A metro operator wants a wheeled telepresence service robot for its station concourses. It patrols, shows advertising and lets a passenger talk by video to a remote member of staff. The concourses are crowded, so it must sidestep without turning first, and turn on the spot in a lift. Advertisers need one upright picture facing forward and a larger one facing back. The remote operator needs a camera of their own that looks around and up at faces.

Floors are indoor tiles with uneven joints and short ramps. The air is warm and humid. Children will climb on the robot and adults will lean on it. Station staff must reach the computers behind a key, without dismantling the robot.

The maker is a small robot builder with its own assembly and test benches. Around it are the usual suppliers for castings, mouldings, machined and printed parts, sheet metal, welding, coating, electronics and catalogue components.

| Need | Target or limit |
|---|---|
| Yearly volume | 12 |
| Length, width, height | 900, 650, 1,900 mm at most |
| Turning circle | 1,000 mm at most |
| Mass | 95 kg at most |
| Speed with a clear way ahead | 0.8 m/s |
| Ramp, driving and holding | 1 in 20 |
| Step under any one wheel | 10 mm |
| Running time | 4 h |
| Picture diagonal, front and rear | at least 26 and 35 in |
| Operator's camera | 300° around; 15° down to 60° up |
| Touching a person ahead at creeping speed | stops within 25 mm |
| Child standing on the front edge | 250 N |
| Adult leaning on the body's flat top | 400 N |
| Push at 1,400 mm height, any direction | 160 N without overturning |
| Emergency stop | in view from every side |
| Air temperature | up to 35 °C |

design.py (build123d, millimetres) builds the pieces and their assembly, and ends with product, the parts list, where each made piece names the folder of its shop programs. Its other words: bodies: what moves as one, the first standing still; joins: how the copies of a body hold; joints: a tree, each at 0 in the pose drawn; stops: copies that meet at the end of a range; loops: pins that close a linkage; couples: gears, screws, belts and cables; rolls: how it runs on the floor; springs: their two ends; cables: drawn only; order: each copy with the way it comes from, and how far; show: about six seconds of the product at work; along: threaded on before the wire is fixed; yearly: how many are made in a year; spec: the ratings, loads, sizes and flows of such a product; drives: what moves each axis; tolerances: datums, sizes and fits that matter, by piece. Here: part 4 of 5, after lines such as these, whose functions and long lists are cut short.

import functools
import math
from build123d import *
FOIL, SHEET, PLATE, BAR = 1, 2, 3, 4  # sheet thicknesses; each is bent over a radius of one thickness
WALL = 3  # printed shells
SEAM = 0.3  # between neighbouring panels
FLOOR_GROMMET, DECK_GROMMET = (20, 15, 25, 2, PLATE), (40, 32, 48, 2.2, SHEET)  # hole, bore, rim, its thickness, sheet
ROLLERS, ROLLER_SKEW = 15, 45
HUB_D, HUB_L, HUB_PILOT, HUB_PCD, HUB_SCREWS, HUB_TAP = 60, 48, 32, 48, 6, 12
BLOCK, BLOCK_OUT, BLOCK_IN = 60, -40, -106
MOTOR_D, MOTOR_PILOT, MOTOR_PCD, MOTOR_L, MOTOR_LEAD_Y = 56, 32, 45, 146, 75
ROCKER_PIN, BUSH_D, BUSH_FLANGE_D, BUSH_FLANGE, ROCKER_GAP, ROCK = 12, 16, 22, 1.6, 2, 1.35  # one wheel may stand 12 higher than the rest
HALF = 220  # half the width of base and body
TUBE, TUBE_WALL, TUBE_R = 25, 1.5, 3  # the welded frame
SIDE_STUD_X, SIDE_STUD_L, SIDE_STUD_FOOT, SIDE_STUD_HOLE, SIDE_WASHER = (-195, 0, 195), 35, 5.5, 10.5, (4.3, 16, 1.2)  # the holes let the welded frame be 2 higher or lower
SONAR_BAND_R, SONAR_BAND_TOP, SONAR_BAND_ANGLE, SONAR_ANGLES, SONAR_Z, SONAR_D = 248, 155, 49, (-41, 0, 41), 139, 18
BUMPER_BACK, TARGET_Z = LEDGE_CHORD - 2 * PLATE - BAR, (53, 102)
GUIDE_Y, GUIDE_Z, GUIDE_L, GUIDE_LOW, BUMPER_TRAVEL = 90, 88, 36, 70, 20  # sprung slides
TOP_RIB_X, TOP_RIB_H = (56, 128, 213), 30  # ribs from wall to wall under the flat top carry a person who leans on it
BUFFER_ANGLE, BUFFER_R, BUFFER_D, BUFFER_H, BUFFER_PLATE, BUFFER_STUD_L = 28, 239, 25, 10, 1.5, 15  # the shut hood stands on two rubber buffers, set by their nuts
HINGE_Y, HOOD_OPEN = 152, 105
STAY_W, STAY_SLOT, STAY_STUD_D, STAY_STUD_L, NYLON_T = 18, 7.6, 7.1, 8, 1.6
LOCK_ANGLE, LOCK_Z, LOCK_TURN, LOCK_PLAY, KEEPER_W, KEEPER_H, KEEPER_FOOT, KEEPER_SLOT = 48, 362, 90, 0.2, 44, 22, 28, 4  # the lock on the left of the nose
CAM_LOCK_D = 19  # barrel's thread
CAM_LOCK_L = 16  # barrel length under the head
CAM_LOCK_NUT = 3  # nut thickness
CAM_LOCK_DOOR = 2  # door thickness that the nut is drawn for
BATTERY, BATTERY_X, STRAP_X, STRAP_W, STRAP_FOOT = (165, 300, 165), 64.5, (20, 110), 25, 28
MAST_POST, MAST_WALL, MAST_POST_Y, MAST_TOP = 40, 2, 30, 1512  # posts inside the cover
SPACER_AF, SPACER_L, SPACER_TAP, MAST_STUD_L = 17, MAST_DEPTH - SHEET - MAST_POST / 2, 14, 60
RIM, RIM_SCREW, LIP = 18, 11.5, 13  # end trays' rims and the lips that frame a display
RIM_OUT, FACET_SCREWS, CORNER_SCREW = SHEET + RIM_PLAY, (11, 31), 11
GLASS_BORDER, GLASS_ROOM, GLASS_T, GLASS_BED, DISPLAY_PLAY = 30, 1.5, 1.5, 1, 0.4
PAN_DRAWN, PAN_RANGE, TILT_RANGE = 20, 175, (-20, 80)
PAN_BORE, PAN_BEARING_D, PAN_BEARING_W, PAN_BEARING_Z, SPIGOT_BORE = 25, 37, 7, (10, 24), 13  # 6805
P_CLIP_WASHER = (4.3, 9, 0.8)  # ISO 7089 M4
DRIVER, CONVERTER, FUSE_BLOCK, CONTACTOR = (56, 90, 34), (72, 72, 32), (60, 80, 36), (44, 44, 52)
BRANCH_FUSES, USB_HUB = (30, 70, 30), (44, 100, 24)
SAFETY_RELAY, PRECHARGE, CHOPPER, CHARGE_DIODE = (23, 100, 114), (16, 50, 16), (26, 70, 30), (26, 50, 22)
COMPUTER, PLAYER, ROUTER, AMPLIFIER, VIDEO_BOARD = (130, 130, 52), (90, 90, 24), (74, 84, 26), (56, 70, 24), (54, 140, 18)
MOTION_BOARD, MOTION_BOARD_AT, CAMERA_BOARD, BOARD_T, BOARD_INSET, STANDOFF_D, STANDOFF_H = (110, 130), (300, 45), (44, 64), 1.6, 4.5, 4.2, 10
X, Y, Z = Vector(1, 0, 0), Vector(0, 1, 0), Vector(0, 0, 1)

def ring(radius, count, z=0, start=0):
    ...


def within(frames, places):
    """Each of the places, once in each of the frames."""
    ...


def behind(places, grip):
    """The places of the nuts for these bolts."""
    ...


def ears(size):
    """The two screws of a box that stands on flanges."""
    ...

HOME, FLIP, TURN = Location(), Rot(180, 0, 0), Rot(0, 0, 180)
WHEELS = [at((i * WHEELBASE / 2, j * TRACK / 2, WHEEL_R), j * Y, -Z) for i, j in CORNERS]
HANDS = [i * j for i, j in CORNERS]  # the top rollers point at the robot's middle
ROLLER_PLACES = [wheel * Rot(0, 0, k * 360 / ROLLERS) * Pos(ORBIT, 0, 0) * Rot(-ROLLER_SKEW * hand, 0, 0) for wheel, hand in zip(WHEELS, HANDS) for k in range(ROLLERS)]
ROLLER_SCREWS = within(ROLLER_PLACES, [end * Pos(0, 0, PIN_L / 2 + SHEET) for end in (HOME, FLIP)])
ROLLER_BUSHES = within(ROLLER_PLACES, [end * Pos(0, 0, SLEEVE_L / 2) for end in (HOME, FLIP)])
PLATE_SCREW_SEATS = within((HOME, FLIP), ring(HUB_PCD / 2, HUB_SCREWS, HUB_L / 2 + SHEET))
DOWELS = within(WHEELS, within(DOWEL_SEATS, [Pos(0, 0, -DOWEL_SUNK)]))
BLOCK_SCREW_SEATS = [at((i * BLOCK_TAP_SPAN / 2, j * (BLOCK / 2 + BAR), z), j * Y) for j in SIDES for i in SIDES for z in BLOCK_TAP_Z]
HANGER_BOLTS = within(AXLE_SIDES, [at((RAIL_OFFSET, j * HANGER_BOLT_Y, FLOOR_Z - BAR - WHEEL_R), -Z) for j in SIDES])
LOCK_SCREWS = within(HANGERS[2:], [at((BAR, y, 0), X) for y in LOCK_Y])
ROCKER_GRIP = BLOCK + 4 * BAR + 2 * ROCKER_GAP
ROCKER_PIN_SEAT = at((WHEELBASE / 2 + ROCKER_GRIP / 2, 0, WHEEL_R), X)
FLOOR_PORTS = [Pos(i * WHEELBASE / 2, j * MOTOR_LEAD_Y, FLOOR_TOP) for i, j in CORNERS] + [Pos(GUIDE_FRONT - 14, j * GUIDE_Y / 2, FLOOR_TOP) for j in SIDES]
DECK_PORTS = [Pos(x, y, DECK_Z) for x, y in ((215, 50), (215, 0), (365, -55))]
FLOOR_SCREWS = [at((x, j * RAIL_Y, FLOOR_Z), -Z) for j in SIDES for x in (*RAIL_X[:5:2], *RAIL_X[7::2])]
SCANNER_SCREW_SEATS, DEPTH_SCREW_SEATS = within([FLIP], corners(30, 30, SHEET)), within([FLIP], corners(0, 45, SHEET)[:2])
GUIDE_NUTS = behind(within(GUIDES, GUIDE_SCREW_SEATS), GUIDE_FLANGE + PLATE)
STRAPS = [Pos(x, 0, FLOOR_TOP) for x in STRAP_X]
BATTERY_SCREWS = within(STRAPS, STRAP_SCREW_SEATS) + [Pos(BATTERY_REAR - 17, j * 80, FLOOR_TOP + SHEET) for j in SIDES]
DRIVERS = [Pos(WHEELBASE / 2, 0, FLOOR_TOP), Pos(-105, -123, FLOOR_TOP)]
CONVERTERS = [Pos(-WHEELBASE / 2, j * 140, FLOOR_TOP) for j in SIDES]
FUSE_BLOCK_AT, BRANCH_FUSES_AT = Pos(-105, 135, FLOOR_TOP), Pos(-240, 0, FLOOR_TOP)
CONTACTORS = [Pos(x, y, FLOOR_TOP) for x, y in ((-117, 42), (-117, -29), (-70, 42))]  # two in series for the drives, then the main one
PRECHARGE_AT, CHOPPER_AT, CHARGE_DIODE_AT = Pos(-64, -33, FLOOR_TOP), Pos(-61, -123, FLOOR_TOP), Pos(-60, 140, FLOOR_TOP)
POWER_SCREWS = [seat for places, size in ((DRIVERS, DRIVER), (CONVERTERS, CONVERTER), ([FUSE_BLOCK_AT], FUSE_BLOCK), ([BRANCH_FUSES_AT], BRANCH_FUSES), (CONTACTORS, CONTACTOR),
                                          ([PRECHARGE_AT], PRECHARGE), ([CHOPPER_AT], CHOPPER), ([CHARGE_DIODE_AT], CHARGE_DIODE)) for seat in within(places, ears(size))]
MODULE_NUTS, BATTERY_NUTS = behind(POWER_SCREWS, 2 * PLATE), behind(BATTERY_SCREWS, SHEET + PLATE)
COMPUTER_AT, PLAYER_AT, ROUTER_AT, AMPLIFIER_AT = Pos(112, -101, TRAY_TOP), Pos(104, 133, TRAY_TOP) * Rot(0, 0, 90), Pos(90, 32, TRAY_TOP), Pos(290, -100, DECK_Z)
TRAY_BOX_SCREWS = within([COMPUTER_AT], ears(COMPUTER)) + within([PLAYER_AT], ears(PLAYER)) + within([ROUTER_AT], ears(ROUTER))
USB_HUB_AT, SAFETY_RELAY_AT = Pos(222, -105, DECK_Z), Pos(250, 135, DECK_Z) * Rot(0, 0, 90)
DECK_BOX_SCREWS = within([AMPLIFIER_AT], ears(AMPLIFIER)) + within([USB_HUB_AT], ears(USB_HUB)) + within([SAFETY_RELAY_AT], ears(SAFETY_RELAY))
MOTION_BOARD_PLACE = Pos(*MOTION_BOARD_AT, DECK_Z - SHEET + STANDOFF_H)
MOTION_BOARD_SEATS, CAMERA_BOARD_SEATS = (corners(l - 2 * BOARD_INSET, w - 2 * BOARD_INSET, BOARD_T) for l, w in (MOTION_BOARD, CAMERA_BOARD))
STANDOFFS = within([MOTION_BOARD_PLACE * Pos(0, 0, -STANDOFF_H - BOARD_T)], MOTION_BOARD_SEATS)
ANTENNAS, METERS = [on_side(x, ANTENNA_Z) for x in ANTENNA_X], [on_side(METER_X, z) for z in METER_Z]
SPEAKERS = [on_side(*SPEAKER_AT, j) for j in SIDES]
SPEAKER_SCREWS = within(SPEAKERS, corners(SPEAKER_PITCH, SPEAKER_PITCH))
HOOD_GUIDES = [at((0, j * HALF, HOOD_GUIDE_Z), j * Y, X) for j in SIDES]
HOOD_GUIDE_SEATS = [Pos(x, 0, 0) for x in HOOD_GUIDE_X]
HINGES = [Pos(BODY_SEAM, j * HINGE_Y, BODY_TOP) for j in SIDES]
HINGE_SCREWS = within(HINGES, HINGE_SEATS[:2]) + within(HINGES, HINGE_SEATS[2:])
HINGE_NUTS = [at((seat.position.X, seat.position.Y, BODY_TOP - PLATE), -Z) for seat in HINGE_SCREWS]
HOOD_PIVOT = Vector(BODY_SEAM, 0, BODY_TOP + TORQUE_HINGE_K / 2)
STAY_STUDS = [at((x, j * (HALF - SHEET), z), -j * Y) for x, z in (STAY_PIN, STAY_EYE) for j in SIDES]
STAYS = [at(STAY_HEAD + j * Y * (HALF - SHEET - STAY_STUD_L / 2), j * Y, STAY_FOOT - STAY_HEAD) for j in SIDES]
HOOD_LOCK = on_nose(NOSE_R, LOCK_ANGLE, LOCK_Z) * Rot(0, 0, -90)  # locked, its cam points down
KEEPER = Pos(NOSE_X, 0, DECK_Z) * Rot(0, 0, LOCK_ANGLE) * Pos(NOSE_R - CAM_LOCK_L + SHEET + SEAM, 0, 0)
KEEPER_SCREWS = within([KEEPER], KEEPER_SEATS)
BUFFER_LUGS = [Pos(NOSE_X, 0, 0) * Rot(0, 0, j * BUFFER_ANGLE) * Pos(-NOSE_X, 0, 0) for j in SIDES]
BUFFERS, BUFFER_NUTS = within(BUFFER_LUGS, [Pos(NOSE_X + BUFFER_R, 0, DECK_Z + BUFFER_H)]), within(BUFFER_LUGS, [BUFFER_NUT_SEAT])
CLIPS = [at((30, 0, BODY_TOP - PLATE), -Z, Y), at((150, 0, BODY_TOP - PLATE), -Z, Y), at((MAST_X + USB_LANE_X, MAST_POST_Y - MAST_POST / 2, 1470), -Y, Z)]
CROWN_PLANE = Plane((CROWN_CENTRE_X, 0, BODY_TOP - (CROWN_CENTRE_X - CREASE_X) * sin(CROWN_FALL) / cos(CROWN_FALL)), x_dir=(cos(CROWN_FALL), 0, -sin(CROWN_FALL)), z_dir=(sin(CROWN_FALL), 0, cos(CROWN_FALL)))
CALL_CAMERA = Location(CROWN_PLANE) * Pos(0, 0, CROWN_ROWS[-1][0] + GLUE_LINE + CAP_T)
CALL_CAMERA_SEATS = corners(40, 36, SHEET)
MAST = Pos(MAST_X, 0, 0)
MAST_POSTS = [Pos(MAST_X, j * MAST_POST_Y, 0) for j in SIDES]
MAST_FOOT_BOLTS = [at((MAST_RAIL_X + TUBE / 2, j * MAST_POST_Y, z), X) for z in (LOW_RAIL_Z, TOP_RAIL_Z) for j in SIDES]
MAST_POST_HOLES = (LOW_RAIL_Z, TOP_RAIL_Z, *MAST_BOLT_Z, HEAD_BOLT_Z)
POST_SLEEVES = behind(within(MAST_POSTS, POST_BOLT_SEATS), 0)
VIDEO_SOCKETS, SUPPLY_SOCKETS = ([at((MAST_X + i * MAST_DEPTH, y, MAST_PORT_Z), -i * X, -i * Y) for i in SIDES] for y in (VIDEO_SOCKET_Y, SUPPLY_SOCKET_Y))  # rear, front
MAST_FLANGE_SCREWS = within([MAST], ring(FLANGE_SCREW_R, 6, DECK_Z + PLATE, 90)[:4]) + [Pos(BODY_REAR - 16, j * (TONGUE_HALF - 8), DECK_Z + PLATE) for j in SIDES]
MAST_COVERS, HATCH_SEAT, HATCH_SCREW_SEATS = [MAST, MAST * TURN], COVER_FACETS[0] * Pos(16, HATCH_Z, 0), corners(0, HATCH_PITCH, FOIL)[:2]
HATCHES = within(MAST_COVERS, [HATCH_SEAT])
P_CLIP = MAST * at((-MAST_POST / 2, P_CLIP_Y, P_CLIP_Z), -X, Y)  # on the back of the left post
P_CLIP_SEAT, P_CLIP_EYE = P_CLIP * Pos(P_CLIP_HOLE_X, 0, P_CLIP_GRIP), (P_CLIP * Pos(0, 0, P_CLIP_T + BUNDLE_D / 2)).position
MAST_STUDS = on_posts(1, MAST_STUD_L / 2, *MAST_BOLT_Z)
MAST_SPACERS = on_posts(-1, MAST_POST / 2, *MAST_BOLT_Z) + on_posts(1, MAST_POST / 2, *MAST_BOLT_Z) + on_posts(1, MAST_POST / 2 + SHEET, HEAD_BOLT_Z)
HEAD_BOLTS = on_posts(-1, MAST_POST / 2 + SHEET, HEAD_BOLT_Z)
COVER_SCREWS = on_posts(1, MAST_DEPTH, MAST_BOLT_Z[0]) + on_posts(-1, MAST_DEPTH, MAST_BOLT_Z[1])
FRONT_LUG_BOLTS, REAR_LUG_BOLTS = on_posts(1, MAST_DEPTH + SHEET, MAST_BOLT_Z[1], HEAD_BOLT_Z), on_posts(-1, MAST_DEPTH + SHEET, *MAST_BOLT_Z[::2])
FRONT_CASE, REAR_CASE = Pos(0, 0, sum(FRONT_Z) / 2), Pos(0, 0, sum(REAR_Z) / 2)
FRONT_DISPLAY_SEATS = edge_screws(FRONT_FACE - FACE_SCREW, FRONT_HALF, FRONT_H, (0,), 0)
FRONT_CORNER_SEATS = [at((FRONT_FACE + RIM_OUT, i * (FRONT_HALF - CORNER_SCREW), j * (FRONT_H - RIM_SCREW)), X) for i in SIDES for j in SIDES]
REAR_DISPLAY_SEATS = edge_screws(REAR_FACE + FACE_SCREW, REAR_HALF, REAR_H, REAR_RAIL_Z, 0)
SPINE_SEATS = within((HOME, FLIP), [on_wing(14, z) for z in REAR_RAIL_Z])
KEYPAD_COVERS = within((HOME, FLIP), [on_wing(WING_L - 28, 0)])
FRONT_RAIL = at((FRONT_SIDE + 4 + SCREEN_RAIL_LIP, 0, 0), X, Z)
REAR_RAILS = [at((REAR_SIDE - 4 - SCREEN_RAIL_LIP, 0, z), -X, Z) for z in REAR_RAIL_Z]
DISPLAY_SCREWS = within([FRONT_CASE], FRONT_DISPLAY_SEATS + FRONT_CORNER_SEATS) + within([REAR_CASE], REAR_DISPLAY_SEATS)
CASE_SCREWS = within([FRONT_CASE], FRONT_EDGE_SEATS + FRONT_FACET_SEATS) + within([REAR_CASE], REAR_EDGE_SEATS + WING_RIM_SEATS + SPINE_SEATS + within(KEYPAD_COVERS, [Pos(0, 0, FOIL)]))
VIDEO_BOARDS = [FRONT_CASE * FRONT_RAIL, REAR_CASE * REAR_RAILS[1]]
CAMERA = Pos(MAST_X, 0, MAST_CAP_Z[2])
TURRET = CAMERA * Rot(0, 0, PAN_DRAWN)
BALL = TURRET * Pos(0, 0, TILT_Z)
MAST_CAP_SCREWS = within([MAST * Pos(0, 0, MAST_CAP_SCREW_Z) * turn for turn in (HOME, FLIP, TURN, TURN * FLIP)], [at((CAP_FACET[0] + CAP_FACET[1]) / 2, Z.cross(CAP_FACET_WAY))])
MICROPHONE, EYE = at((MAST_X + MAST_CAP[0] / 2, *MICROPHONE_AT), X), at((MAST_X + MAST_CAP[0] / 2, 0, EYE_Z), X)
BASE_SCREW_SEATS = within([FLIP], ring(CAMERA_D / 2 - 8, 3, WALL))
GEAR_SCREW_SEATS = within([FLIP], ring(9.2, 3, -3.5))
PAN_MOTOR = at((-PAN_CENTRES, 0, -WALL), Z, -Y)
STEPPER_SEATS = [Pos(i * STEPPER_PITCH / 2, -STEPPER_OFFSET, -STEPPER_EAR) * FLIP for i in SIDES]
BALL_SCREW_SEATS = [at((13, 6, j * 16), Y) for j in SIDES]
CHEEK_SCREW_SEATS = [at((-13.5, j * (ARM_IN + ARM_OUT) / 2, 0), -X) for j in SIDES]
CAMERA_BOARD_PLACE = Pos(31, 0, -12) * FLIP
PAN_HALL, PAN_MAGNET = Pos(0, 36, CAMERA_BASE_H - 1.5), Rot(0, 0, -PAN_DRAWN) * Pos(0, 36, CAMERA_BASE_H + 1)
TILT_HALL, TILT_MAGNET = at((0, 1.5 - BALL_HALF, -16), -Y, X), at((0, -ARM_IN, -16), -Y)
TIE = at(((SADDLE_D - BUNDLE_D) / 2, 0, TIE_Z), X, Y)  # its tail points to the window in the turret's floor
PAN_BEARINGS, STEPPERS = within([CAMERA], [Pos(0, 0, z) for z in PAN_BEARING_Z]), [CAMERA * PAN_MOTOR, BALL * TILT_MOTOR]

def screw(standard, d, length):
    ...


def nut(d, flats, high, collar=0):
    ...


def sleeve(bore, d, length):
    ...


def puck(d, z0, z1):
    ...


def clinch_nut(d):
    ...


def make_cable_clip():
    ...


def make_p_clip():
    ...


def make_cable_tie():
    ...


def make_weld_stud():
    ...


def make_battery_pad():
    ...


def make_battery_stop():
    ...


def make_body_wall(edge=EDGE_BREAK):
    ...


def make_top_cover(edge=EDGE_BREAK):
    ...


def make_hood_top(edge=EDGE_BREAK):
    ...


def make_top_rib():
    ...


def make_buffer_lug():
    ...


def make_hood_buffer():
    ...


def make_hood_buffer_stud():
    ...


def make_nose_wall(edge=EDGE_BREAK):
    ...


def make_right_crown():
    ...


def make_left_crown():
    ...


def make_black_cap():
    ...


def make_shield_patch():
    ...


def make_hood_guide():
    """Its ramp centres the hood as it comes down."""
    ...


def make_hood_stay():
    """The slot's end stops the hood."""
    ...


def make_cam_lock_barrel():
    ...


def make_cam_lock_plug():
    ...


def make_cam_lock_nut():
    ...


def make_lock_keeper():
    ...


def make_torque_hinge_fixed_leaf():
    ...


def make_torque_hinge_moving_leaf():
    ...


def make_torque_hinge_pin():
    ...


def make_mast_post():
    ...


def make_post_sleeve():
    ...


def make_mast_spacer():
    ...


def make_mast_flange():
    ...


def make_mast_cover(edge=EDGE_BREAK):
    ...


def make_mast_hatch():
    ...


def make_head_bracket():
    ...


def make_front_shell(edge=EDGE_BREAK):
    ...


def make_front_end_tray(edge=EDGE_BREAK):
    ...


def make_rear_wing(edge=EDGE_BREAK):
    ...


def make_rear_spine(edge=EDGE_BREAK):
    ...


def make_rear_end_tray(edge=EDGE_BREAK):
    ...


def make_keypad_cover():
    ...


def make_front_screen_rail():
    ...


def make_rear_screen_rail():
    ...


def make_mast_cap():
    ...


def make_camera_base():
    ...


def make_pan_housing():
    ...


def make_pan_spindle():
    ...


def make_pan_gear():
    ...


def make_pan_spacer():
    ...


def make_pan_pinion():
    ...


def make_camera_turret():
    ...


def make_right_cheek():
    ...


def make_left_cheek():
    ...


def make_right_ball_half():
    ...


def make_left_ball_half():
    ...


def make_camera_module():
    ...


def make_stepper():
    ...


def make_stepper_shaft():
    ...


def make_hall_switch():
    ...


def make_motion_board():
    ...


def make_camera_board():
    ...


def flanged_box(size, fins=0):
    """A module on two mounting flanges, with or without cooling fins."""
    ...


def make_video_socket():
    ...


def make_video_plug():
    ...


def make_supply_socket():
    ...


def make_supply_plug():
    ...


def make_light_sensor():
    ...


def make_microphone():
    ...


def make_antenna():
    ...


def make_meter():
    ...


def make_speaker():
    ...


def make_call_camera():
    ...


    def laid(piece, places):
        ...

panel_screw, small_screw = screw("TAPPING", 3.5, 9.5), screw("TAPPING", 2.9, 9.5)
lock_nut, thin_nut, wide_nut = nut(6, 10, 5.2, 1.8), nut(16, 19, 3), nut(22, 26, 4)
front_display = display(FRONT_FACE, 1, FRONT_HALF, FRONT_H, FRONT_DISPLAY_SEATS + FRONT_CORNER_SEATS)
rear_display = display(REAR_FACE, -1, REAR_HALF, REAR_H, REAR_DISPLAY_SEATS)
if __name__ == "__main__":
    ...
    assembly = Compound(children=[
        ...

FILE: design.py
        *laid(make_battery_pad(), within(STRAPS, [Pos(0, 0, BATTERY[2])])),  # Battery pad
        HOME * make_battery_stop(),  # Battery stop-1
        *laid(screw("ISO7380", 5, 8), BATTERY_SCREWS),  # Battery screw, thread lock
        *laid(flanged_box(DRIVER, 7), DRIVERS),  # Motor driver
        *laid(flanged_box(CONVERTER, 7), CONVERTERS[:1]),  # Converter 12 V
        *laid(flanged_box(CONVERTER, 7), CONVERTERS[1:]),  # Converter 19 V
        FUSE_BLOCK_AT * flanged_box(FUSE_BLOCK),  # Fuse block-1
        BRANCH_FUSES_AT * flanged_box(BRANCH_FUSES),  # Branch fuse block-1
        *laid(flanged_box(CONTACTOR), CONTACTORS[:2]),  # Contactor
        CONTACTORS[2] * flanged_box(CONTACTOR),  # Main contactor-1
        PRECHARGE_AT * flanged_box(PRECHARGE),  # Precharge resistor-1
        CHOPPER_AT * flanged_box(CHOPPER),  # Brake chopper-1
        CHARGE_DIODE_AT * flanged_box(CHARGE_DIODE),  # Charge diode-1
        *laid(screw("ISO7380", 4, 8), POWER_SCREWS),  # Module screw, thread lock
        COMPUTER_AT * flanged_box(COMPUTER, 13),  # Computer-1
        PLAYER_AT * flanged_box(PLAYER),  # Media player-1
        ROUTER_AT * flanged_box(ROUTER),  # Router-1
        AMPLIFIER_AT * flanged_box(AMPLIFIER, 6),  # Amplifier-1
        USB_HUB_AT * flanged_box(USB_HUB),  # USB hub-1
        SAFETY_RELAY_AT * flanged_box(SAFETY_RELAY),  # Safety relay-1
        *laid(panel_screw, TRAY_BOX_SCREWS + DECK_BOX_SCREWS),  # Box screw
        *laid(sleeve(3, STANDOFF_D, STANDOFF_H), STANDOFFS),  # Standoff
        MOTION_BOARD_PLACE * make_motion_board(),  # Motion board-1
        *laid(screw("ISO7380", 3, 6), within([MOTION_BOARD_PLACE], MOTION_BOARD_SEATS)),  # Board screw
        HOME * make_body_wall(),  # Body wall-1
        HOME * make_top_cover(),  # Top cover-1
        *laid(make_antenna(), ANTENNAS),  # Antenna
        *laid(nut(6, 10, 3), behind(ANTENNAS, SHEET)),  # Antenna nut
        *laid(make_meter(), METERS),  # Battery meter
        *laid(make_speaker(), SPEAKERS),  # Speaker
        *laid(make_hood_guide(), HOOD_GUIDES),  # Hood guide
        *laid(small_screw, SPEAKER_SCREWS + within(HOOD_GUIDES, HOOD_GUIDE_SEATS)),  # Body screw
        *laid(make_torque_hinge_fixed_leaf(), HINGES),  # Torque hinge fixed leaf
        *laid(make_torque_hinge_moving_leaf(), HINGES),  # Torque hinge moving leaf
        *laid(make_torque_hinge_pin(), HINGES),  # Torque hinge pin
        *laid(screw("ISO10642", 6, 16), HINGE_SCREWS),  # Hinge screw
        *laid(clinch_nut(6), HINGE_NUTS),  # Hinge nut
        *laid(make_weld_stud(), STAY_STUDS),  # Stay stud
        *laid(make_hood_stay(), STAYS),  # Hood stay
        *laid(sleeve(8.4, 16, NYLON_T), STAY_STUDS + within(STAY_STUDS, [Pos(0, 0, STAY_STUD_L - NYLON_T)])),  # Stay slip washer
        *laid(sleeve(5.3, 10, 1), within(STAY_STUDS, [Pos(0, 0, STAY_STUD_L)])),  # Stay washer
        *laid(screw("ISO7380", 5, 6), within(STAY_STUDS, [Pos(0, 0, STAY_STUD_L + 1)])),  # Stay screw, thread lock
        *laid(make_cable_clip(), CLIPS),  # Cable clip
        HOME * make_nose_wall(),  # Nose wall-1
        HOME * make_hood_top(),  # Hood top-1
        *laid(make_top_rib(), [Pos(x, 0, 0) for x in TOP_RIB_X]),  # Top rib
        *laid(make_buffer_lug(), BUFFER_LUGS),  # Buffer lug
        *laid(make_hood_buffer(), BUFFERS),  # Hood buffer
        *laid(make_hood_buffer_stud(), BUFFERS),  # Hood buffer stud
        *laid(nut(6, 10, 3), behind(BUFFER_NUTS, PLATE) + BUFFER_NUTS),  # Buffer nut
        HOOD_LOCK * make_cam_lock_barrel(),  # Cam lock barrel-1
        HOOD_LOCK * make_cam_lock_plug(),  # Cam lock plug-1
        HOOD_LOCK * Pos(0, 0, -SEAM) * make_cam_lock_nut(),  # Cam lock nut-1
        KEEPER * make_lock_keeper(),  # Lock keeper-1
        *laid(panel_screw, KEEPER_SCREWS),  # Keeper screw
        HOME * make_right_crown(),  # Right crown-1
        HOME * make_left_crown(),  # Left crown-1
        Location(CROWN_PLANE) * make_black_cap(),  # Black cap-1
        CALL_CAMERA * make_call_camera(),  # Call camera-1
        *laid(screw("TAPPING", 2.2, 9.5), within([CALL_CAMERA], CALL_CAMERA_SEATS)),  # Call camera screw
        *laid(make_shield_patch(), [Pos(0, -HALF - FOIL, 0), Pos(0, HALF, 0)]),  # Shield patch
        *laid(make_mast_post(), MAST_POSTS),  # Mast post
        *laid(make_post_sleeve(), POST_SLEEVES),  # Post sleeve
        *laid(screw("ISO4762", 6, 75), MAST_FOOT_BOLTS),  # Mast bolt
        *laid(lock_nut, behind(MAST_FOOT_BOLTS, TUBE + MAST_POST)),  # Mast nut
        HOME * make_mast_flange(),  # Mast flange-1
        *laid(panel_screw, MAST_FLANGE_SCREWS),  # Flange screw
        *laid(puck(6, -MAST_STUD_L, 0), MAST_STUDS),  # Mast stud
        *laid(make_mast_spacer(), MAST_SPACERS),  # Mast spacer
        *laid(make_mast_cover(), MAST_COVERS),  # Mast cover
        *laid(screw("ISO7380", 6, 14), COVER_SCREWS),  # Mast cover screw
        *laid(make_mast_hatch(), HATCHES),  # Mast hatch
        *laid(small_screw, within(HATCHES, HATCH_SCREW_SEATS)),  # Hatch screw
        P_CLIP * make_p_clip(),  # P-clip-1
        P_CLIP_SEAT * sleeve(*P_CLIP_WASHER),  # P-clip washer-1
        P_CLIP_SEAT * Pos(0, 0, P_CLIP_WASHER[2]) * screw("TAPPING", 4.2, 13),  # P-clip screw-1
        *laid(screw("ISO7380", 6, 14), FRONT_LUG_BOLTS + REAR_LUG_BOLTS),  # Screen bolt
        *laid(make_video_socket(), VIDEO_SOCKETS),  # Video socket
        *laid(make_video_plug(), VIDEO_SOCKETS),  # Video plug
        *laid(make_supply_socket(), SUPPLY_SOCKETS),  # Supply socket
        *laid(make_supply_plug(), SUPPLY_SOCKETS),  # Supply plug
        FRONT_CASE * make_front_shell(),  # Front shell-1
        *laid(make_front_end_tray(), [FRONT_CASE, FRONT_CASE * FLIP]),  # Front end tray
        FRONT_CASE * FRONT_RAIL * make_front_screen_rail(),  # Front screen rail-1
        FRONT_CASE * front_display[0],  # Front display-1
        FRONT_CASE * front_display[1],  # Front display glass-1
        FRONT_CASE * front_display[2],  # Front display foam-1
        REAR_CASE * make_rear_spine(),  # Rear spine-1
        *laid(make_rear_wing(), [REAR_CASE, REAR_CASE * FLIP]),  # Rear wing
        *laid(make_rear_end_tray(), [REAR_CASE, REAR_CASE * FLIP]),  # Rear end tray
        *laid(make_rear_screen_rail(), within([REAR_CASE], REAR_RAILS)),  # Rear screen rail
        REAR_CASE * rear_display[0],  # Rear display-1
        REAR_CASE * rear_display[1],  # Rear display glass-1
        REAR_CASE * rear_display[2],  # Rear display foam-1
        *laid(make_keypad_cover(), within([REAR_CASE], KEYPAD_COVERS)),  # Keypad cover
        *laid(flanged_box(VIDEO_BOARD), VIDEO_BOARDS),  # Video board
        *laid(panel_screw, within(VIDEO_BOARDS, ears(VIDEO_BOARD))),  # Video board screw
        *laid(screw("ISO7380", 4, 10), DISPLAY_SCREWS),  # Display screw
        *laid(panel_screw, CASE_SCREWS),  # Case screw
        *laid(make_head_bracket(), [MAST, MAST * TURN]),  # Head bracket
        *laid(screw("ISO4762", 6, 55), HEAD_BOLTS),  # Head bolt
        CAMERA * make_mast_cap(),  # Mast cap-1
        *laid(panel_screw, MAST_CAP_SCREWS),  # Mast cap screw
        MICROPHONE * make_microphone(),  # Microphone-1
        *laid(nut(8, 13, 4), behind([MICROPHONE], WALL)),  # Microphone nut
        EYE * make_light_sensor(),  # Light sensor-1
        CAMERA * CAMERA_BOARD_PLACE * make_camera_board(),  # Camera board-1
        *laid(small_screw, within([CAMERA * CAMERA_BOARD_PLACE], CAMERA_BOARD_SEATS)),  # Camera board screw
        CAMERA * make_camera_base(),  # Camera base-1
        *laid(screw("TAPPING", 2.9, 13), within([CAMERA], BASE_SCREW_SEATS)),  # Camera base screw
        *laid(sleeve(28.9, PAN_BEARING_D, PAN_BEARING_W), PAN_BEARINGS),  # Pan bearing outer ring
        *laid(sleeve(PAN_BORE, 28.8, PAN_BEARING_W), PAN_BEARINGS),  # Pan bearing inner ring
        TURRET * make_camera_turret(),  # Camera turret-1
        TURRET * TIE * make_cable_tie(),  # Cable tie-1
        CAMERA * make_pan_housing(),  # Pan housing-1
        TURRET * make_pan_spindle(),  # Pan spindle-1
        TURRET * make_pan_spacer(),  # Pan spacer-1
        TURRET * make_pan_gear(),  # Pan gear-1
        *laid(screw("TAPPING", 2.9, 38), within([TURRET], GEAR_SCREW_SEATS)),  # Gear screw
        CAMERA * PAN_MOTOR * make_pan_pinion(),  # Pan pinion-1
        *laid(make_stepper(), STEPPERS),  # Geared stepper
        *laid(make_stepper_shaft(), STEPPERS),  # Geared stepper shaft
        *laid(screw("TAPPING", 2.9, 6.5), within(STEPPERS, STEPPER_SEATS)),  # Stepper screw
        *laid(make_hall_switch(), [CAMERA * PAN_HALL, BALL * TILT_HALL]),  # Home switch
        *laid(puck(3, 0, 2), [TURRET * PAN_MAGNET, BALL * TILT_MAGNET]),  # Home magnet
        BALL * make_right_cheek(),  # Right cheek-1
        BALL * make_left_cheek(),  # Left cheek-1
        *laid(screw("TAPPING", 2.2, 9.5), within([BALL], CHEEK_SCREW_SEATS)),  # Cheek screw
        BALL * make_right_ball_half(),  # Right ball half-1
        BALL * make_left_ball_half(),  # Left ball half-1
        BALL * make_camera_module(),  # Camera module-1
        *laid(screw("TAPPING", 2.2, 13), within([BALL], BALL_SCREW_SEATS)),  # Camera shell screw
    ])


def made(name, material, finish, **more):
    return {name: {"folder": name.lower().replace(" ", "_").replace("-", "_"), "material": material, "finish": finish, **more}}


def unit(bought, finish, material, grams, *threads):
    return {"bought": bought, "finish": finish, "material": material, "grams": grams, **({"threads": list(threads)} if threads else {})}


def tapped(place, d, pitch, start, end, male=False):
    return {"male": male, "d": d, "pitch": pitch, "from": list((place * Pos(0, 0, start)).position), "to": list((place * Pos(0, 0, end)).position)}


def barrel(d, pitch, depth):
    return tapped(HOME, d, pitch, 0, -depth, True)


def copies(name, last, first=1):
    return [f"{name}-{k}" for k in range(first, last + 1)]


def share(name, each, k):
    """The k-th lot of copies, counted from 0."""
    return copies(name, each * (k + 1), each * k + 1)


def way(place, axis=Z):
    return [round(v, 6) for v in (place * Pos(axis)).position - place.position]


def put(names, direction, travel):
    return {"put": [names] if isinstance(names, str) else names, "from": list(direction), "travel": travel}


def put_by(names, *moves):
    return {"put": [names] if isinstance(names, str) else names, "path": [list(move) for move in moves]}


def drive_in(name, places, travel=20, first=1, only=None):
    """Steps that bring each copy in along the axis of its place, or only those at some of the places."""
    lots = {}
    for k, place in enumerate(places, first):
        if only is None or any(place.position == other.position for other in only):
            lots.setdefault(tuple(way(place)), []).append(f"{name}-{k}")
    return [put(names, direction, travel) for direction, names in lots.items()]


def group(name, first, *steps):
    return {"group": name, "steps": [{"put": [first] if isinstance(first, str) else first}, *steps]}


ALU, STEEL, WHITE = "aluminium 5052-H32", "mild steel S235", "white paint"
GEARMOTOR = "planetary gear motor 56 mm, 24 V, 60 W, 30:1, 100 rpm, 4 N m, with 0.12 N m spring brake and encoder"
STEPPER = "geared stepper motor 28BYJ-48, 5 V 1 W, 1:64, lead with 1.25 mm plug"
HINGE = "torque hinge 60 x 60, left, 5 N m, for M6"
LOCK = "cam lock 19 x 16, cam 35, 2 keys, keyed alike"
BUFFER = "rubber foot with stud 25 x 10, M6 x 15, at least 26 kg"
LAMP = "LED head lamp 24 V 2 W, four lenses"
FRONT_LCD, REAR_LCD = "open-frame LCD 30 inch, 12 V 30 W", "open-frame LCD 40 inch, 12 V 45 W"
ROLLER_SCREW, PLATE_SCREW, HUB_SCREW, SET_SCREW, BLOCK_SCREW, MOTOR_SCREW, AXLE_SCREW, MODULE_SCREW, BATTERY_SCREW, STAY_SCREW, GUIDE_SCREW = (
    f"{name} screw, thread lock" for name in ("Roller", "Plate", "Hub", "Coupling set", "Block", "Motor", "Rear axle", "Module", "Battery", "Stay", "Guide"))
STANDARD = {
    "TAPPING 2.2x9.5": ["Call camera screw", "Cheek screw"], "TAPPING 2.2x13": ["Camera shell screw"], "TAPPING 2.9x6.5": ["Stepper screw"],
    "TAPPING 2.9x9.5": ["Lamp screw", "Body screw", "Camera board screw", "Hatch screw"], "TAPPING 2.9x13": ["Bezel screw", "Switch screw", "Camera base screw"], "TAPPING 2.9x38": ["Gear screw"],
    "TAPPING 3.5x9.5": ["End cover screw", "Apron screw", "Box screw", "Flange screw", "Video board screw", "Case screw", "Mast cap screw", "Keeper screw"],
    "TAPPING 3.5x13": ["Floor screw", "Deck screw"], "TAPPING 4.2x13": ["P-clip screw"],
    "ISO7380 M3x6": ["Sensor screw", "Board screw"], "ISO7380 M3x8": [ROLLER_SCREW], "ISO7380 M4x8": [MODULE_SCREW, "Door screw", "Tray screw"], "ISO7380 M4x10": ["Display screw"], "ISO7380 M4x35": ["Fan screw"],
    "ISO7380 M5x6": [STAY_SCREW], "ISO7380 M5x8": [BATTERY_SCREW], "ISO7380 M5x12": [PLATE_SCREW], "ISO7380 M5x20": [GUIDE_SCREW], "ISO7380 M6x14": ["Mast cover screw", "Screen bolt"],
    "ISO10642 M6x16": ["Hinge screw"], "ISO4026 M4x5": [SET_SCREW], "ROD M6x60": ["Mast stud"], "ISO2338 4x10": ["Plate dowel"],
    "ISO4762 M4x8": [AXLE_SCREW], "ISO4762 M5x80": [MOTOR_SCREW], "ISO4762 M6x14": [HUB_SCREW], "ISO4762 M6x16": [BLOCK_SCREW],
    "ISO4762 M6x40": ["Hanger bolt"], "ISO4762 M6x55": ["Head bolt"], "ISO4762 M6x75": ["Mast bolt"], "ISO4762 M8x100": ["Bumper bolt"],
    "ISO10511 M4": ["Fan nut", "Side panel nut"], "ISO7040 M6": ["Hanger nut", "Mast nut"], "ISO7040 M8": ["Bumper nut"], "ISO7040 M10": ["Rocker nut"],
    "ISO7089 M10": ["Rocker washer"], "ISO7089 M5": ["Stay washer"], "ISO7089 M4": ["P-clip washer"], "NYLON M8": ["Stay slip washer"],
    "CLINCH M4": ["Module nut", "Door nut", "Tray nut"], "CLINCH M5": ["Battery nut", "Guide nut"], "CLINCH M6": ["Hinge nut"],
    "ISO4035 M6": ["Buffer nut"], "ISO4035 M6x0.75": ["Antenna nut"], "ISO4035 M8x0.75": ["Microphone nut"], "STANDOFF M3x10": ["Standoff"], "FOOT 20x9": ["Rocker stop"], "MAGNET 3x2": ["Home magnet"],
    "BEARING 6202": ["Axle bearing outer ring", "Axle bearing inner ring"], "BEARING 6805": ["Pan bearing outer ring", "Pan bearing inner ring"],
}
PIECES = {name: {"bought": size} for size, names in STANDARD.items() for name in names}
for name in (ROLLER_SCREW, PLATE_SCREW, HUB_SCREW, "Display screw"):
    PIECES[name]["finish"] = "zinc steel"
for material, finish, names in (
    (STEEL, "black paint", ["Side rail", "Cross rail", "Frame post", "Rail sleeve", "Axle hanger", "Axle bar"]),
    (STEEL, "zinc steel", ["Bearing cap", "Battery strap", "Battery stop", "Bumper target", "Hood stay", "Lock keeper"]),
    ("steel C45", "blackened steel", ["Stub axle", "Coupling"]),
    ("structural steel S355", "zinc steel", ["Left-hand wheel plate", "Right-hand wheel plate"]),
    ("stainless steel 303", "stainless steel", ["Roller pin", "Bumper rod"]),
    ("stainless steel 304", "stainless steel", ["Bumper spring"]),
    ("spring steel", "blackened steel", ["Rocker spring"]),
    ("phosphor bronze", "bronze", ["Rocker bush"]),
    ("aluminium 6061-T6", "aluminium", ["Bearing block", "Wheel hub", "Roller sleeve", "Spring cup", "Mast spacer", "Post sleeve", "Pan housing", "Pan spindle"]),
    ("aluminium 6063-T6", "aluminium", ["Mast post"]),
    (ALU, "aluminium", ["Front screen rail", "Rear screen rail", "Head bracket", "Computer tray"]),
    (ALU, "black paint", ["Bulkhead"]),
    (ALU, "#b3201b paint", ["Bumper band"]),
    (ALU, WHITE, ["Floor plate", "Right side panel", "Left side panel", "Service door", "Charge panel", "Rear deck", "Front deck", "Slot floor", "Slot ceiling", "Chin band", "Brow band", "Sonar band", "Bumper ledge",
                  "Camera shelf", "Top rib", "Buffer lug",
                  "Body wall", "Top cover", "Nose wall", "Hood top", "Shield patch", "Mast flange", "Mast cover", "Mast hatch", "Front shell", "Front end tray", "Rear spine", "Rear wing", "Rear end tray", "Keypad cover"]),
    ("TPU", "#2b2e2c plastic", ["Roller tyre"]),
    ("rubber EPDM", "black rubber", ["Bumper strip", "Battery pad"]),
    ("foam", "black rubber", ["Display gasket"]),
    ("PA12", WHITE, ["Display bezel", "Right crown", "Left crown", "Mast cap", "Camera base", "Camera turret", "Right cheek", "Left cheek"]),
    ("acrylic", "black plastic", ["Black cap"]),
    ("PA12", "black paint", ["Right ball half", "Left ball half"]),
    ("PA12", "white plastic", ["Bumper guide", "Hood guide", "Pan gear", "Pan pinion", "Pan spacer"]),
    ("FR4", "green plastic", ["Motion board", "Camera board"]),
):
    for name in names:
        PIECES |= made(name, material, finish)
PIECES |= {
    "Gearmotor": unit(GEARMOTOR, "blackened steel", "steel", 1500, *(tapped(seat, 5, 0.8, 0, -13) for seat in ring(MOTOR_PCD / 2, 4, BLOCK_IN))),
    "Gearmotor shaft": unit(GEARMOTOR, "steel", "steel", 35),
    "Hub key": unit("parallel key DIN6885 A 5 x 5 x 20, steel C45", "steel", "steel", 4),
    "Coupling key": unit("parallel key DIN6885 A 4 x 4 x 12, steel C45", "steel", "steel", 1.4),
    "Hub washer": unit("extra large washer M6, 6.6 x 22 x 2, ISO 7094", "blackened steel", "steel", 5.4),

    "Hub ring": unit("support washer 15 x 21 x 1.5, DIN 988", "steel", "steel", 2),
    "Roller bush": unit("flanged plain bush 5 x 7 x 5, flange 11, plastic", "grey plastic", "PA6", 0.22),
    "Rocker pin": unit("shoulder screw 12 x 80, M10, ISO 7379, 12.9", "blackened steel", "steel", 96, tapped(HOME, 10, 1.5, -ROCKER_GRIP, -ROCKER_GRIP - 16, True)),
    "Bumper switch": unit("inductive proximity switch 18 x 18, 24 V 200 mA, PNP, on while it senses, 5 mm", "black plastic", "ABS", 25),
    "Battery": unit("LiFePO4 battery 25.6 V 40 Ah with protection board and thermistor, charge counter, handle and touch-proof socket", "blue plastic", "ABS", 10000),
    "Battery plug": unit("touch-proof power plug, two poles 50 A and four data pins", "grey plastic", "PC", 45),
    "Motor driver": unit("dual brushed motor driver 24 V, 2 x 12 A, with encoder inputs, forward-limit and speed-limit inputs and command time-out", "blackened steel", "aluminium", 220),
    "Converter 12 V": unit("DC-DC converter 24 V to 12 V 15 A", "aluminium", "aluminium", 300),
    "Converter 19 V": unit("DC-DC converter 24 V to 19 V 5 A", "aluminium", "aluminium", 280),
    "Fuse block": unit("fuse block 32 V with 40 A main fuse, two banks of four blade fuses and negative bus", "black plastic", "PBT", 160),
    "Branch fuse block": unit("fuse block 32 V with four blade fuses and negative bus", "black plastic", "PBT", 70),
    "Main contactor": unit("DC contactor, one pole, 24 V coil, 80 A", "grey plastic", "PBT", 190),
    "Contactor": unit("safety contactor, two poles and a mirror contact, 24 V coil with suppressor, 40 A", "grey plastic", "PBT", 190),
    "Safety relay": unit("two-channel safety relay 24 V 2 W with cross-fault detection, monitored reset and feedback loop, two 6 A contacts, on screw feet", "yellow plastic", "PA6", 170),
    "Precharge resistor": unit("aluminium-housed resistor 22 ohm, size 50", "aluminium", "aluminium", 30),
    "Brake chopper": unit("shunt regulator for a 24 V motor bus, clamps at 31 V, 15 A peak, with its resistor", "aluminium", "aluminium", 90),
    "Charge diode": unit("ideal diode module 40 V 15 A", "aluminium", "aluminium", 35),
    "Video socket": unit("panel HDMI feed-through socket M22", "black plastic", "PA6", 14, barrel(22, 1, 14)),
    "Video plug": unit("angled HDMI plug, moulded on its lead", "black plastic", "PVC", 10),
    "Supply socket": unit("keyed panel socket M16, two poles, 7 A", "black plastic", "PA6", 9, barrel(16, 1, 12)),
    "Supply plug": unit("keyed angled push-pull plug, two poles, 7 A", "black plastic", "PA6", 12),
    "Computer": unit("fanless navigation computer 19 V 35 W, two HDMI outputs, eight USB ports", "dark grey paint", "aluminium", 1100),
    "Media player": unit("media player 12 V 8 W, HDMI", "black plastic", "ABS", 220),
    "Router": unit("4G and Wi-Fi router 12 V 5 W", "dark grey paint", "aluminium", 200),
    "Amplifier": unit("audio amplifier 12 V, 2 x 5 W", "aluminium", "aluminium", 120),
    "USB hub": unit("powered USB hub 12 V, four ports of 1.5 A", "dark grey paint", "aluminium", 140),
    "Video board": unit("LCD video and backlight controller 12 V, HDMI, in its tray", "green plastic", "FR4", 150),
    "Front display": unit(FRONT_LCD, "black paint", "steel", 2600, *(tapped(seat, 4, 0.7, -SHEET - DISPLAY_PLAY, -12) for seat in FRONT_DISPLAY_SEATS),
                          *(tapped(seat, 4, 0.7, -SHEET - RIM_OUT, -12) for seat in FRONT_CORNER_SEATS)),
    "Front display glass": unit(FRONT_LCD, "#27406e plastic", "glass", 900),
    "Front display foam": unit(FRONT_LCD, "black rubber", "foam", 3),
    "Rear display": unit(REAR_LCD, "black paint", "steel", 4000, *(tapped(seat, 4, 0.7, -SHEET - DISPLAY_PLAY, -12) for seat in REAR_DISPLAY_SEATS)),
    "Rear display glass": unit(REAR_LCD, "#27406e plastic", "glass", 1500),
    "Rear display foam": unit(REAR_LCD, "black rubber", "foam", 4),
    "Side display": unit("touch LCD 7 inch, 5 V 3 W, HDMI and USB", "#3c4044 plastic", "glass", 240),
    "Push button": unit("stainless push switch M16, latching, 24 V 3 A", "stainless steel", "stainless steel", 16, barrel(16, 1, 12)),
    "Brake release switch": unit("stainless push switch M16, momentary, two poles, 24 V 3 A", "stainless steel", "stainless steel", 16, barrel(16, 1, 12)),
    "Reset switch": unit("stainless push switch M16, momentary, two poles, 24 V 3 A", "stainless steel", "stainless steel", 16, barrel(16, 1, 12)),
    "Network socket": unit("panel network socket M16 with cap", "black plastic", "PA6", 10, barrel(16, 1, 12)),
    "Light sensor": unit("ambient light sensor M16, 5 V", "black plastic", "PA6", 8, barrel(16, 1, 14)),
    "Panel nut": unit("panel nut M16x1, 19 across flats", "zinc steel", "brass", 3, tapped(HOME, 16, 1, 0, 3)),
    "Key switch": unit("key switch 22 mm, 30 V 2 A", "chrome", "zinc", 70, barrel(22, 1, 14)),
    "Charge socket": unit("charge socket 29.2 V 10 A with inhibit pin and flap, M22", "grey plastic", "PA6", 45, barrel(22, 1, 14)),
    "Emergency stop button": unit("emergency stop switch M22 with red mushroom head, twist release, 24 V 6 A, two normally closed contacts", "red plastic", "PA6", 55, barrel(22, 1, 14)),
    "Wide panel nut": unit("panel nut M22x1, 26 across flats", "zinc steel", "brass", 6, tapped(HOME, 22, 1, 0, 4)),
    "Fan": unit("fan 120 x 25, 24 V 2 W, with finger guard", "black plastic", "PBT", 120),
    "Range sensor": unit("ultrasonic range sensor M18, 5 V", "#4d7886 plastic", "ABS", 12, barrel(SONAR_D, 1, 18)),
    "Sensor nut": unit("panel nut M18x1, 24 across flats", "black plastic", "PA6", 1, tapped(HOME, SONAR_D, 1, 0, 4)),
    **{f"{name} grommet": unit(f"rubber grommet for a {hole} mm hole, {hole} x {bore}, {grip} mm panel", "black rubber", "rubber", grams) | {"flexible": True}
       for name, (hole, bore, *_, grip), grams in (("Floor", FLOOR_GROMMET, 2.2), ("Deck", DECK_GROMMET, 6.9))},
    "Cable clip": unit("self-adhesive cable clip 19 x 19", "white plastic", "PA6", 1),
    "P-clip": unit("nylon P-clip 5 mm, 10 wide, M4, black", "black plastic", "PA6", 0.6) | {"flexible": True},
    "Cable tie": unit("cable tie 2.5 x 100, nylon, 80 N", "white plastic", "PA66", 0.3) | {"flexible": True},
    "Stay stud": unit("tapped weld stud ISO 13918 IT M5 x 8", "aluminium", ALU, 0.6, tapped(HOME, 5, 0.8, STAY_STUD_L, 2)),
    "Side panel stud": unit("weld stud M4 x 35, ISO 13918 PT, AlMg3", "aluminium", ALU, 1.2, tapped(HOME, 4, 0.7, 1.5, SIDE_STUD_L, True)),
    "Side panel washer": unit("large or penny washer M4, 16 x 1.2, zinc steel", "zinc steel", "zinc steel", 1.8),
    "Hood buffer": unit(BUFFER, "black rubber", "rubber", 4.2),
    "Hood buffer stud": unit(BUFFER, "zinc steel", "zinc steel", 7.7, tapped(HOME, 6, 1, 0, BUFFER_STUD_L, True)),
    "Laser scanner": unit("2D laser scanner, 24 V 3 W, with USB and a PNP field output, on while the field is clear", "#2a2626 plastic", "PC", 105, *(tapped(seat, 3, 0.5, -SHEET, -8) for seat in SCANNER_SCREW_SEATS)),
    "Depth camera": unit("USB depth camera 90 x 25 x 25, 5 V 2 W", "black plastic", "aluminium", 72, *(tapped(seat, 3, 0.5, -SHEET, -8) for seat in DEPTH_SCREW_SEATS)),
    "Call camera": unit("USB camera on a mounting plate, 5 V 1 W", "#3a3c40 plastic", "ABS", 30),
    "Camera module": unit("USB camera module 20 x 20 with M12 lens, 5 V 1 W", "#101418 plastic", "FR4", 9),
    "Head lamp": unit(LAMP, "#3a3a3a plastic", "ABS", 16),
    "Head lamp lens": unit(LAMP, "chrome", "PC", 1),
    "Antenna": unit("rod antenna with elbow, bulkhead mount", "black plastic", "TPE", 22, barrel(6, 0.75, 9)),
    "Battery meter": unit("snap-in panel battery meter 8 to 60 V", "#5f7078 plastic", "ABS", 20),
    "Speaker": unit("speaker 50 mm, 8 ohm 5 W", "black plastic", "ABS", 60),
    "Microphone": unit("USB stick microphone M8, 5 V", "black plastic", "brass", 25, barrel(8, 0.75, 12)),
    "Torque hinge fixed leaf": unit(HINGE, "black paint", "zinc die-cast", 101.4),
    "Torque hinge moving leaf": unit(HINGE, "black paint", "zinc die-cast", 83),
    "Torque hinge pin": unit(HINGE, "stainless steel", "stainless steel 303", 23.4),
    "Cam lock barrel": unit(LOCK, "chrome", "zinc die-cast", 17.6, barrel(CAM_LOCK_D, 1, CAM_LOCK_L)),
    "Cam lock plug": unit(LOCK, "zinc steel", "zinc die-cast, with a zinc steel cam", 22.5),
    "Cam lock nut": unit(LOCK, "zinc steel", "zinc steel", 3.2, tapped(HOME, CAM_LOCK_D, 1, -CAM_LOCK_DOOR, -CAM_LOCK_DOOR - CAM_LOCK_NUT)),
    "Geared stepper": unit(STEPPER, "zinc steel", "steel", 39),
    "Geared stepper shaft": unit(STEPPER, "brass", "brass", 2),
    "Home switch": unit("Hall home switch 5 V", "black plastic", "epoxy", 0.2),
}

WHEEL_NAMES = ["front right wheel", "front left wheel", "rear right wheel", "rear left wheel"]
WHEEL_PLATES = [share(f"{'Right' if hand > 0 else 'Left'}-hand wheel plate", 2, w // 2) for w, hand in enumerate(HANDS)]
STAY_NAMES = ["right stay", "left stay"]
ROLLER_NUMBERS = range(1, len(ROLLER_PLACES) + 1)
BODIES = {
    "frame": [],
    "rocker": [*copies("Axle bar", 2), *copies("Rocker bush", 2), *(name for w in (0, 1) for name in (
        f"Bearing block-{w + 1}", f"Bearing cap-{w + 1}", f"Gearmotor-{w + 1}", *share(BLOCK_SCREW, 8, w), *share(MOTOR_SCREW, 4, w), *share("Axle bearing outer ring", 2, w)))],
    **{name: [*(f"{piece}-{w + 1}" for piece in ("Gearmotor shaft", "Stub axle", "Coupling", "Coupling key", SET_SCREW, "Hub key", "Hub ring", "Wheel hub", "Hub washer", HUB_SCREW)), *WHEEL_PLATES[w], *share("Plate dowel", 2, w),
              *share("Axle bearing inner ring", 2, w), *share(PLATE_SCREW, 2 * HUB_SCREWS, w), *share("Roller pin", ROLLERS, w), *share(ROLLER_SCREW, 2 * ROLLERS, w)] for w, name in enumerate(WHEEL_NAMES)},
    **{f"roller {k}": [f"Roller sleeve-{k}", f"Roller tyre-{k}", *share("Roller bush", 2, k - 1)] for k in ROLLER_NUMBERS},
    "bumper": ["Bumper ledge-1", "Bumper band-1", "Bumper strip-1", *(copy for name in ("target", "rod", "bolt", "nut") for copy in copies(f"Bumper {name}", 2))],
    "hood": ["Nose wall-1", "Hood top-1", "Right crown-1", "Left crown-1", "Black cap-1", "Call camera-1", *copies("Call camera screw", 4), *copies("Shield patch", 2), "Cam lock barrel-1", "Cam lock nut-1",
             *copies("Torque hinge moving leaf", 2), *copies("Hinge screw", 8, 5), *copies("Hinge nut", 8, 5), "Cable clip-2", *copies("Stay slip washer", 8, 7),
             *copies("Top rib", 3, 2), *copies("Buffer lug", 2), *copies("Hood buffer", 2), *copies("Hood buffer stud", 2), *copies("Buffer nut", 4),
             *(copy for name in ("Stay stud", "Stay slip washer", "Stay washer", STAY_SCREW) for copy in copies(name, 4, 3))],
    "hood lock": ["Cam lock plug-1"],
    **{name: [f"Hood stay-{k}"] for k, name in enumerate(STAY_NAMES, 1)},
    "turret": ["Camera turret-1", "Pan gear-1", "Pan spacer-1", "Pan spindle-1", *copies("Gear screw", 3), *copies("Pan bearing inner ring", 2), "Right cheek-1", "Left cheek-1", *copies("Cheek screw", 2),
               "Geared stepper shaft-2", *copies("Home magnet", 2), "Cable tie-1"],
    "pan pinion": ["Pan pinion-1", "Geared stepper shaft-1"],
    "camera ball": ["Right ball half-1", "Left ball half-1", "Camera module-1", *copies("Camera shell screw", 2), "Geared stepper-2", *copies("Stepper screw", 4, 3), "Home switch-2"],
}


def hinge(name, on, place, axis=Z, moves=None, **more):
    return {"name": name, "type": "hinge", "on": on, "moves": moves or name, "at": list(place.position), "axis": way(place, axis), **more}


JOINTS = [
    hinge("rocker", "frame", ROCKER_PIN_SEAT, range=[-ROCK, ROCK]),
    *(hinge(name, "rocker" if w < 2 else "frame", Pos(WHEELS[w].position), Y) for w, name in enumerate(WHEEL_NAMES)),
    *(hinge(f"roller {k}", WHEEL_NAMES[(k - 1) // ROLLERS], place) for k, place in enumerate(ROLLER_PLACES, 1)),
    {"name": "bumper", "type": "slide", "on": "frame", "moves": "bumper", "at": [BUMPER_BACK, 0, GUIDE_Z], "axis": [-1, 0, 0], "range": [0, BUMPER_TRAVEL]},
    # The two hinges give 10 N m against at most 8 N m of the hood's weight, so it stays where it is let go
    hinge("hood", "frame", Pos(HOOD_PIVOT), -Y, range=[0, HOOD_OPEN], after={"hood lock": LOCK_TURN}, holds_by=["Torque hinge fixed leaf-1", "Torque hinge moving leaf-1"]),
    hinge("hood lock", "hood", HOOD_LOCK, range=[0, LOCK_TURN], holds_by=["Cam lock barrel-1", "Cam lock plug-1"]),
    *(hinge(name, "hood", place) for name, place in zip(STAY_NAMES, STAYS)),
    hinge("camera pan", "frame", CAMERA, moves="turret", range=[-PAN_RANGE - PAN_DRAWN, PAN_RANGE - PAN_DRAWN]),
    hinge("pan pinion", "frame", CAMERA * PAN_MOTOR),
    hinge("camera tilt", "turret", BALL, -Y, moves="camera ball", range=list(TILT_RANGE)),
]
JOINS = [
    # MIG welds in the frame, dressed flush at the sleeves; TIG welds in the aluminium panels, stitched along the ribs; the studs are shot on from inside and leave no mark
    *([f"Cross rail-{k}", f"Side rail-{j + (2 if k > 4 else 0)}", "weld"] for k in range(1, 8) for j in (1, 2)),
    *([f"Frame post-{k}", f"Side rail-{(k - 1) % 2 + level}", "weld"] for k in range(1, 5) for level in (1, 3)),
    *([name, f"Cross rail-{rail}", "weld"] for k, rail in enumerate((1, 2, 3, 4, 3, 7)) for name in share("Rail sleeve", 2, k)),
    ["Sonar band-1", "Floor plate-1", "weld"], ["Chin band-1", "Slot floor-1", "weld"], ["Brow band-1", "Slot ceiling-1", "weld"], ["Bumper band-1", "Bumper ledge-1", "weld"],
    ["Top cover-1", "Body wall-1", "weld"], ["Hood top-1", "Nose wall-1", "weld"], *([f"Stay stud-{k}", "Body wall-1" if k < 3 else "Nose wall-1", "weld"] for k in range(1, 5)),
    *([f"Top rib-{k}", name, "weld"] for k in (1, 2, 3) for name in (("Top cover-1", "Body wall-1") if k == 1 else ("Hood top-1", "Nose wall-1"))),
    *([name, "Nose wall-1", "weld"] for name in copies("Buffer lug", 2)), ["Camera shelf-1", "Brow band-1", "weld"],
    *([name, f"{side} side panel-1", "weld"] for k, side in enumerate(("Right", "Left")) for name in share("Side panel stud", len(SIDE_STUD_X), k)),
    *([f"Roller tyre-{k}", f"Roller sleeve-{k}", "overmould"] for k in ROLLER_NUMBERS),
    *([name, f"Roller sleeve-{k}", "press"] for k in ROLLER_NUMBERS for name in share("Roller bush", 2, k - 1)),
    *([f"Axle bearing inner ring-{k}", f"Stub axle-{(k + 1) // 2}", "press"] for k in range(1, 9)),
    *([f"Plate dowel-{k}", f"Wheel hub-{(k + 1) // 2}", "press"] for k in range(1, 9)),
    *([name, "Pan housing-1", "press"] for name in copies("Pan bearing outer ring", 2)),
    *([f"Rocker bush-{k}", f"Axle bar-{k}", "press"] for k in (1, 2)), ["Battery plug-1", "Battery-1", "press"],
    *([f"{kind} plug-{k}", f"{kind} socket-{k}", "press"] for kind in ("Video", "Supply") for k in (1, 2)),
    *([name, sheet, "press"] for sheet, names in (
        ("Floor plate-1", copies("Module nut", len(MODULE_NUTS)) + copies("Battery nut", len(BATTERY_NUTS)) + copies("Guide nut", len(GUIDE_NUTS))), ("Left side panel-1", copies("Door nut", 4)),
        ("Front deck-1", copies("Standoff", 4) + copies("Tray nut", 4)), ("Top cover-1", copies("Hinge nut", 4)), ("Hood top-1", copies("Hinge nut", 8, 5))) for name in names),
    *([name, sheet, "snap"] for sheet, names in (
        ("Body wall-1", copies("Battery meter", 2)), ("Floor plate-1", copies("Floor grommet", len(FLOOR_PORTS))), ("Front deck-1", copies("Deck grommet", len(DECK_PORTS)))) for name in names),
    # Stops and clips are self-adhesive; EPDM takes contact adhesive; magnets, home switches, spring cups, post sleeves and the crown's halves epoxy; the rest elastic polyurethane
    *([name, "Floor plate-1", "glue"] for name in copies("Rocker stop", 2) + copies("Spring cup", 2)),
    *([name, f"Mast post-{k + 1}", "glue"] for k in (0, 1) for name in share("Post sleeve", len(MAST_POST_HOLES), k)),
    *([name, wall, "glue"] for name, wall in zip(copies("Cable clip", 3), ("Top cover-1", "Hood top-1", "Mast post-2"))),
    *([name, "Nose wall-1", "glue"] for name in ("Right crown-1", "Left crown-1", *copies("Shield patch", 2))),
    *([name, "Black cap-1", "glue"] for name in ("Right crown-1", "Left crown-1")),
    *([name, "Camera turret-1", "glue"] for name in copies("Home magnet", 2)),
    *([name, "Camera base-1", "glue"] for name in ("Home switch-1", "Pan housing-1")),
    *([f"Battery pad-{k}", f"Battery strap-{k}", "glue"] for k in (1, 2)),
    ["Right crown-1", "Left crown-1", "glue"], ["Bumper strip-1", "Bumper band-1", "glue"], ["Home switch-2", "Right ball half-1", "glue"],
    ["Cable tie-1", "Camera turret-1", "tie"],
]


def drive_steps(w):
    """Builds the drive of one corner, and its wheel."""
    n, wheel = w + 1, WHEELS[w]
    out, back, down = way(wheel), way(wheel, -Z), way(wheel, X)
    inner, outer = ([f"Axle bearing {race} ring-{2 * w + k}" for race in ("outer", "inner")] for k in (1, 2))
    rollers = list(enumerate(ROLLER_PLACES, 1))[w * ROLLERS:(w + 1) * ROLLERS]
    return [
        group(f"spindle {n}", f"Stub axle-{n}", put(inner, back, 35), put(outer, out, 60), put(f"Coupling key-{n}", down, 10), put(f"Coupling-{n}", back, 20), put(f"{SET_SCREW}-{n}", down, 10)),
        group(f"drive {n}", f"Bearing block-{n}", put(f"@spindle {n}", out, 70), put(f"Bearing cap-{n}", out, 50), put([f"Gearmotor-{n}", f"Gearmotor shaft-{n}"], back, 25),
              put(share(MOTOR_SCREW, 4, w), out, 85)),
        # A tyre is moulded onto its sleeve, not slid on
        *(group(f"roller {k}", f"Roller sleeve-{k}", put(f"Roller tyre-{k}", way(place), 55), *drive_in("Roller bush", ROLLER_BUSHES[2 * k - 2:2 * k], 6, 2 * k - 1),
                put(f"Roller pin-{k}", way(place), 55)) for k, place in rollers),
        # The plates are screwed fast last, once the rollers have drawn them into line within the play on their dowels
        group(f"wheel {n}", f"Wheel hub-{n}", *drive_in("Plate dowel", DOWELS[2 * w:2 * n], 12, 2 * w + 1), put(WHEEL_PLATES[w][0], out, 20), put(WHEEL_PLATES[w][1], back, 30),
              *(step for k, place in rollers for step in (put(f"@roller {k}", way(place, X), 25), *drive_in(ROLLER_SCREW, ROLLER_SCREWS[2 * k - 2:2 * k], 9, 2 * k - 1))),
              *drive_in(PLATE_SCREW, within([wheel], PLATE_SCREW_SEATS), 15, 2 * HUB_SCREWS * w + 1)),
    ]


def axle_steps(name, a):
    """Joins the two drives of an axle."""
    rocking = [] if a else [put("Rocker bush-1", X, 10), put("Rocker bush-2", -X, 10), put(copies("Rocker spring", 2), Z, 10)]
    return group(name, f"Axle bar-{2 * a + 1}", *(put(f"@drive {2 * a + k}", -X, 10) for k in (1, 2)), put(f"Axle bar-{2 * a + 2}", -X, 10),
                 *drive_in(BLOCK_SCREW, within(WHEELS[2 * a:2 * a + 2], BLOCK_SCREW_SEATS), 20, 16 * a + 1), *rocking)


def stay_steps(k, inward):
    """Fits one stay through the hood's top, before the crown is bonded on."""
    lots = [[f"{name}-{first + k}", f"{name}-{first + k + 2}"] for name, first in (("Stay slip washer", 0), ("Stay slip washer", 4), ("Stay washer", 0), (STAY_SCREW, 0))]
    return [put_by(names, inward * 10, Z * 45, X * 240 + inward * 150, Z * 450) for names in (lots[0], f"Hood stay-{k}", *lots[1:])]


def socket_steps(k, out):
    """Fits the two sockets in a case's back."""
    return [put([f"Video socket-{k}", f"Supply socket-{k}"], out, 25), put([f"Wide panel nut-{4 + k}", f"Panel nut-{8 + k}"], -out, 22)]


def case_steps(name, case, half, rails):
    """Completes a screen case on the bench, each piece screwed fast as it comes: the display slides down onto the bottom tray, and is plugged in at the open top."""
    def level(*heights):
        return [place for place in CASE_SCREWS + DISPLAY_SCREWS if any(abs(place.position.Z - case.position.Z - z) < 1 for z in heights)]

    low, high, done = RIM_SCREW - half, half - RIM_SCREW, [place.position for place in within([REAR_CASE], SPINE_SEATS)]
    return [
        *drive_in("Case screw", CASE_SCREWS, 12, only=[place for place in level(*rails) if place.position not in done]),
        put(f"{name} end tray-2", -Z, 40), *drive_in("Case screw", CASE_SCREWS, 12, only=level(low)),
        put([f"{name} display-1", f"{name} display glass-1", f"{name} display foam-1"], Z, 2 * half), *drive_in("Display screw", DISPLAY_SCREWS, 12, only=level(low, *rails)),
        put(f"{name} end tray-1", Z, 50), *drive_in("Case screw", CASE_SCREWS, 12, only=level(high)), *drive_in("Display screw", DISPLAY_SCREWS, 12, only=level(high)),
    ]


ORDER = [
    # Each weldment is powder coated before anything else is fitted to it
    # Frame, floor and running gear
    {"put": ["Side rail-1"]}, put(copies("Cross rail", 4), Y, 20), put("Side rail-2", Y, 20), put(copies("Frame post", 4), Z, 20), put(copies("Side rail", 4, 3), Z, 20), put(copies("Cross rail", 7, 5), Z, 30),
    *(put(names, direction, 25) for names, direction in ((copies("Rail sleeve", 8), -Z), (copies("Rail sleeve", 12, 9), -X))),
    group("floor", "Floor plate-1", *drive_in("Module nut", MODULE_NUTS, 5), *drive_in("Battery nut", BATTERY_NUTS, 5), *drive_in("Guide nut", GUIDE_NUTS, 5), put("Sonar band-1", Z, 20),
          put(copies("Spring cup", 2), -Z, 25), *drive_in("Floor grommet", FLOOR_PORTS, 10)),
    put("@floor", -Z, 40), *drive_in("Floor screw", FLOOR_SCREWS), put(copies("Rocker stop", 2), -Z, 10),
    put(copies("Axle hanger", 4), -Z, 20), *drive_in("Hanger bolt", HANGER_BOLTS, 45), put(copies("Hanger nut", 8), Z, 15),
    *(step for w in range(4) for step in drive_steps(w)), axle_steps("front axle", 0), axle_steps("rear axle", 1),
    put("@rear axle", -Z, 60), *drive_in(AXLE_SCREW, LOCK_SCREWS, 12),
    put("@front axle", -Z, 80), put("Rocker pin-1", X, 100), put("Rocker washer-1", -X, 20), put("Rocker nut-1", -X, 20),
    *(step for k in (0, 1) for step in (group(f"post {k + 1}", f"Mast post-{k + 1}", put(share("Post sleeve", len(MAST_POST_HOLES), k), X, 40)), put(f"@post {k + 1}", Z, 200))),
    *drive_in("Mast bolt", MAST_FOOT_BOLTS, 80), put(copies("Mast nut", 4), -X, 15), put("Cable clip-3", X, 40),
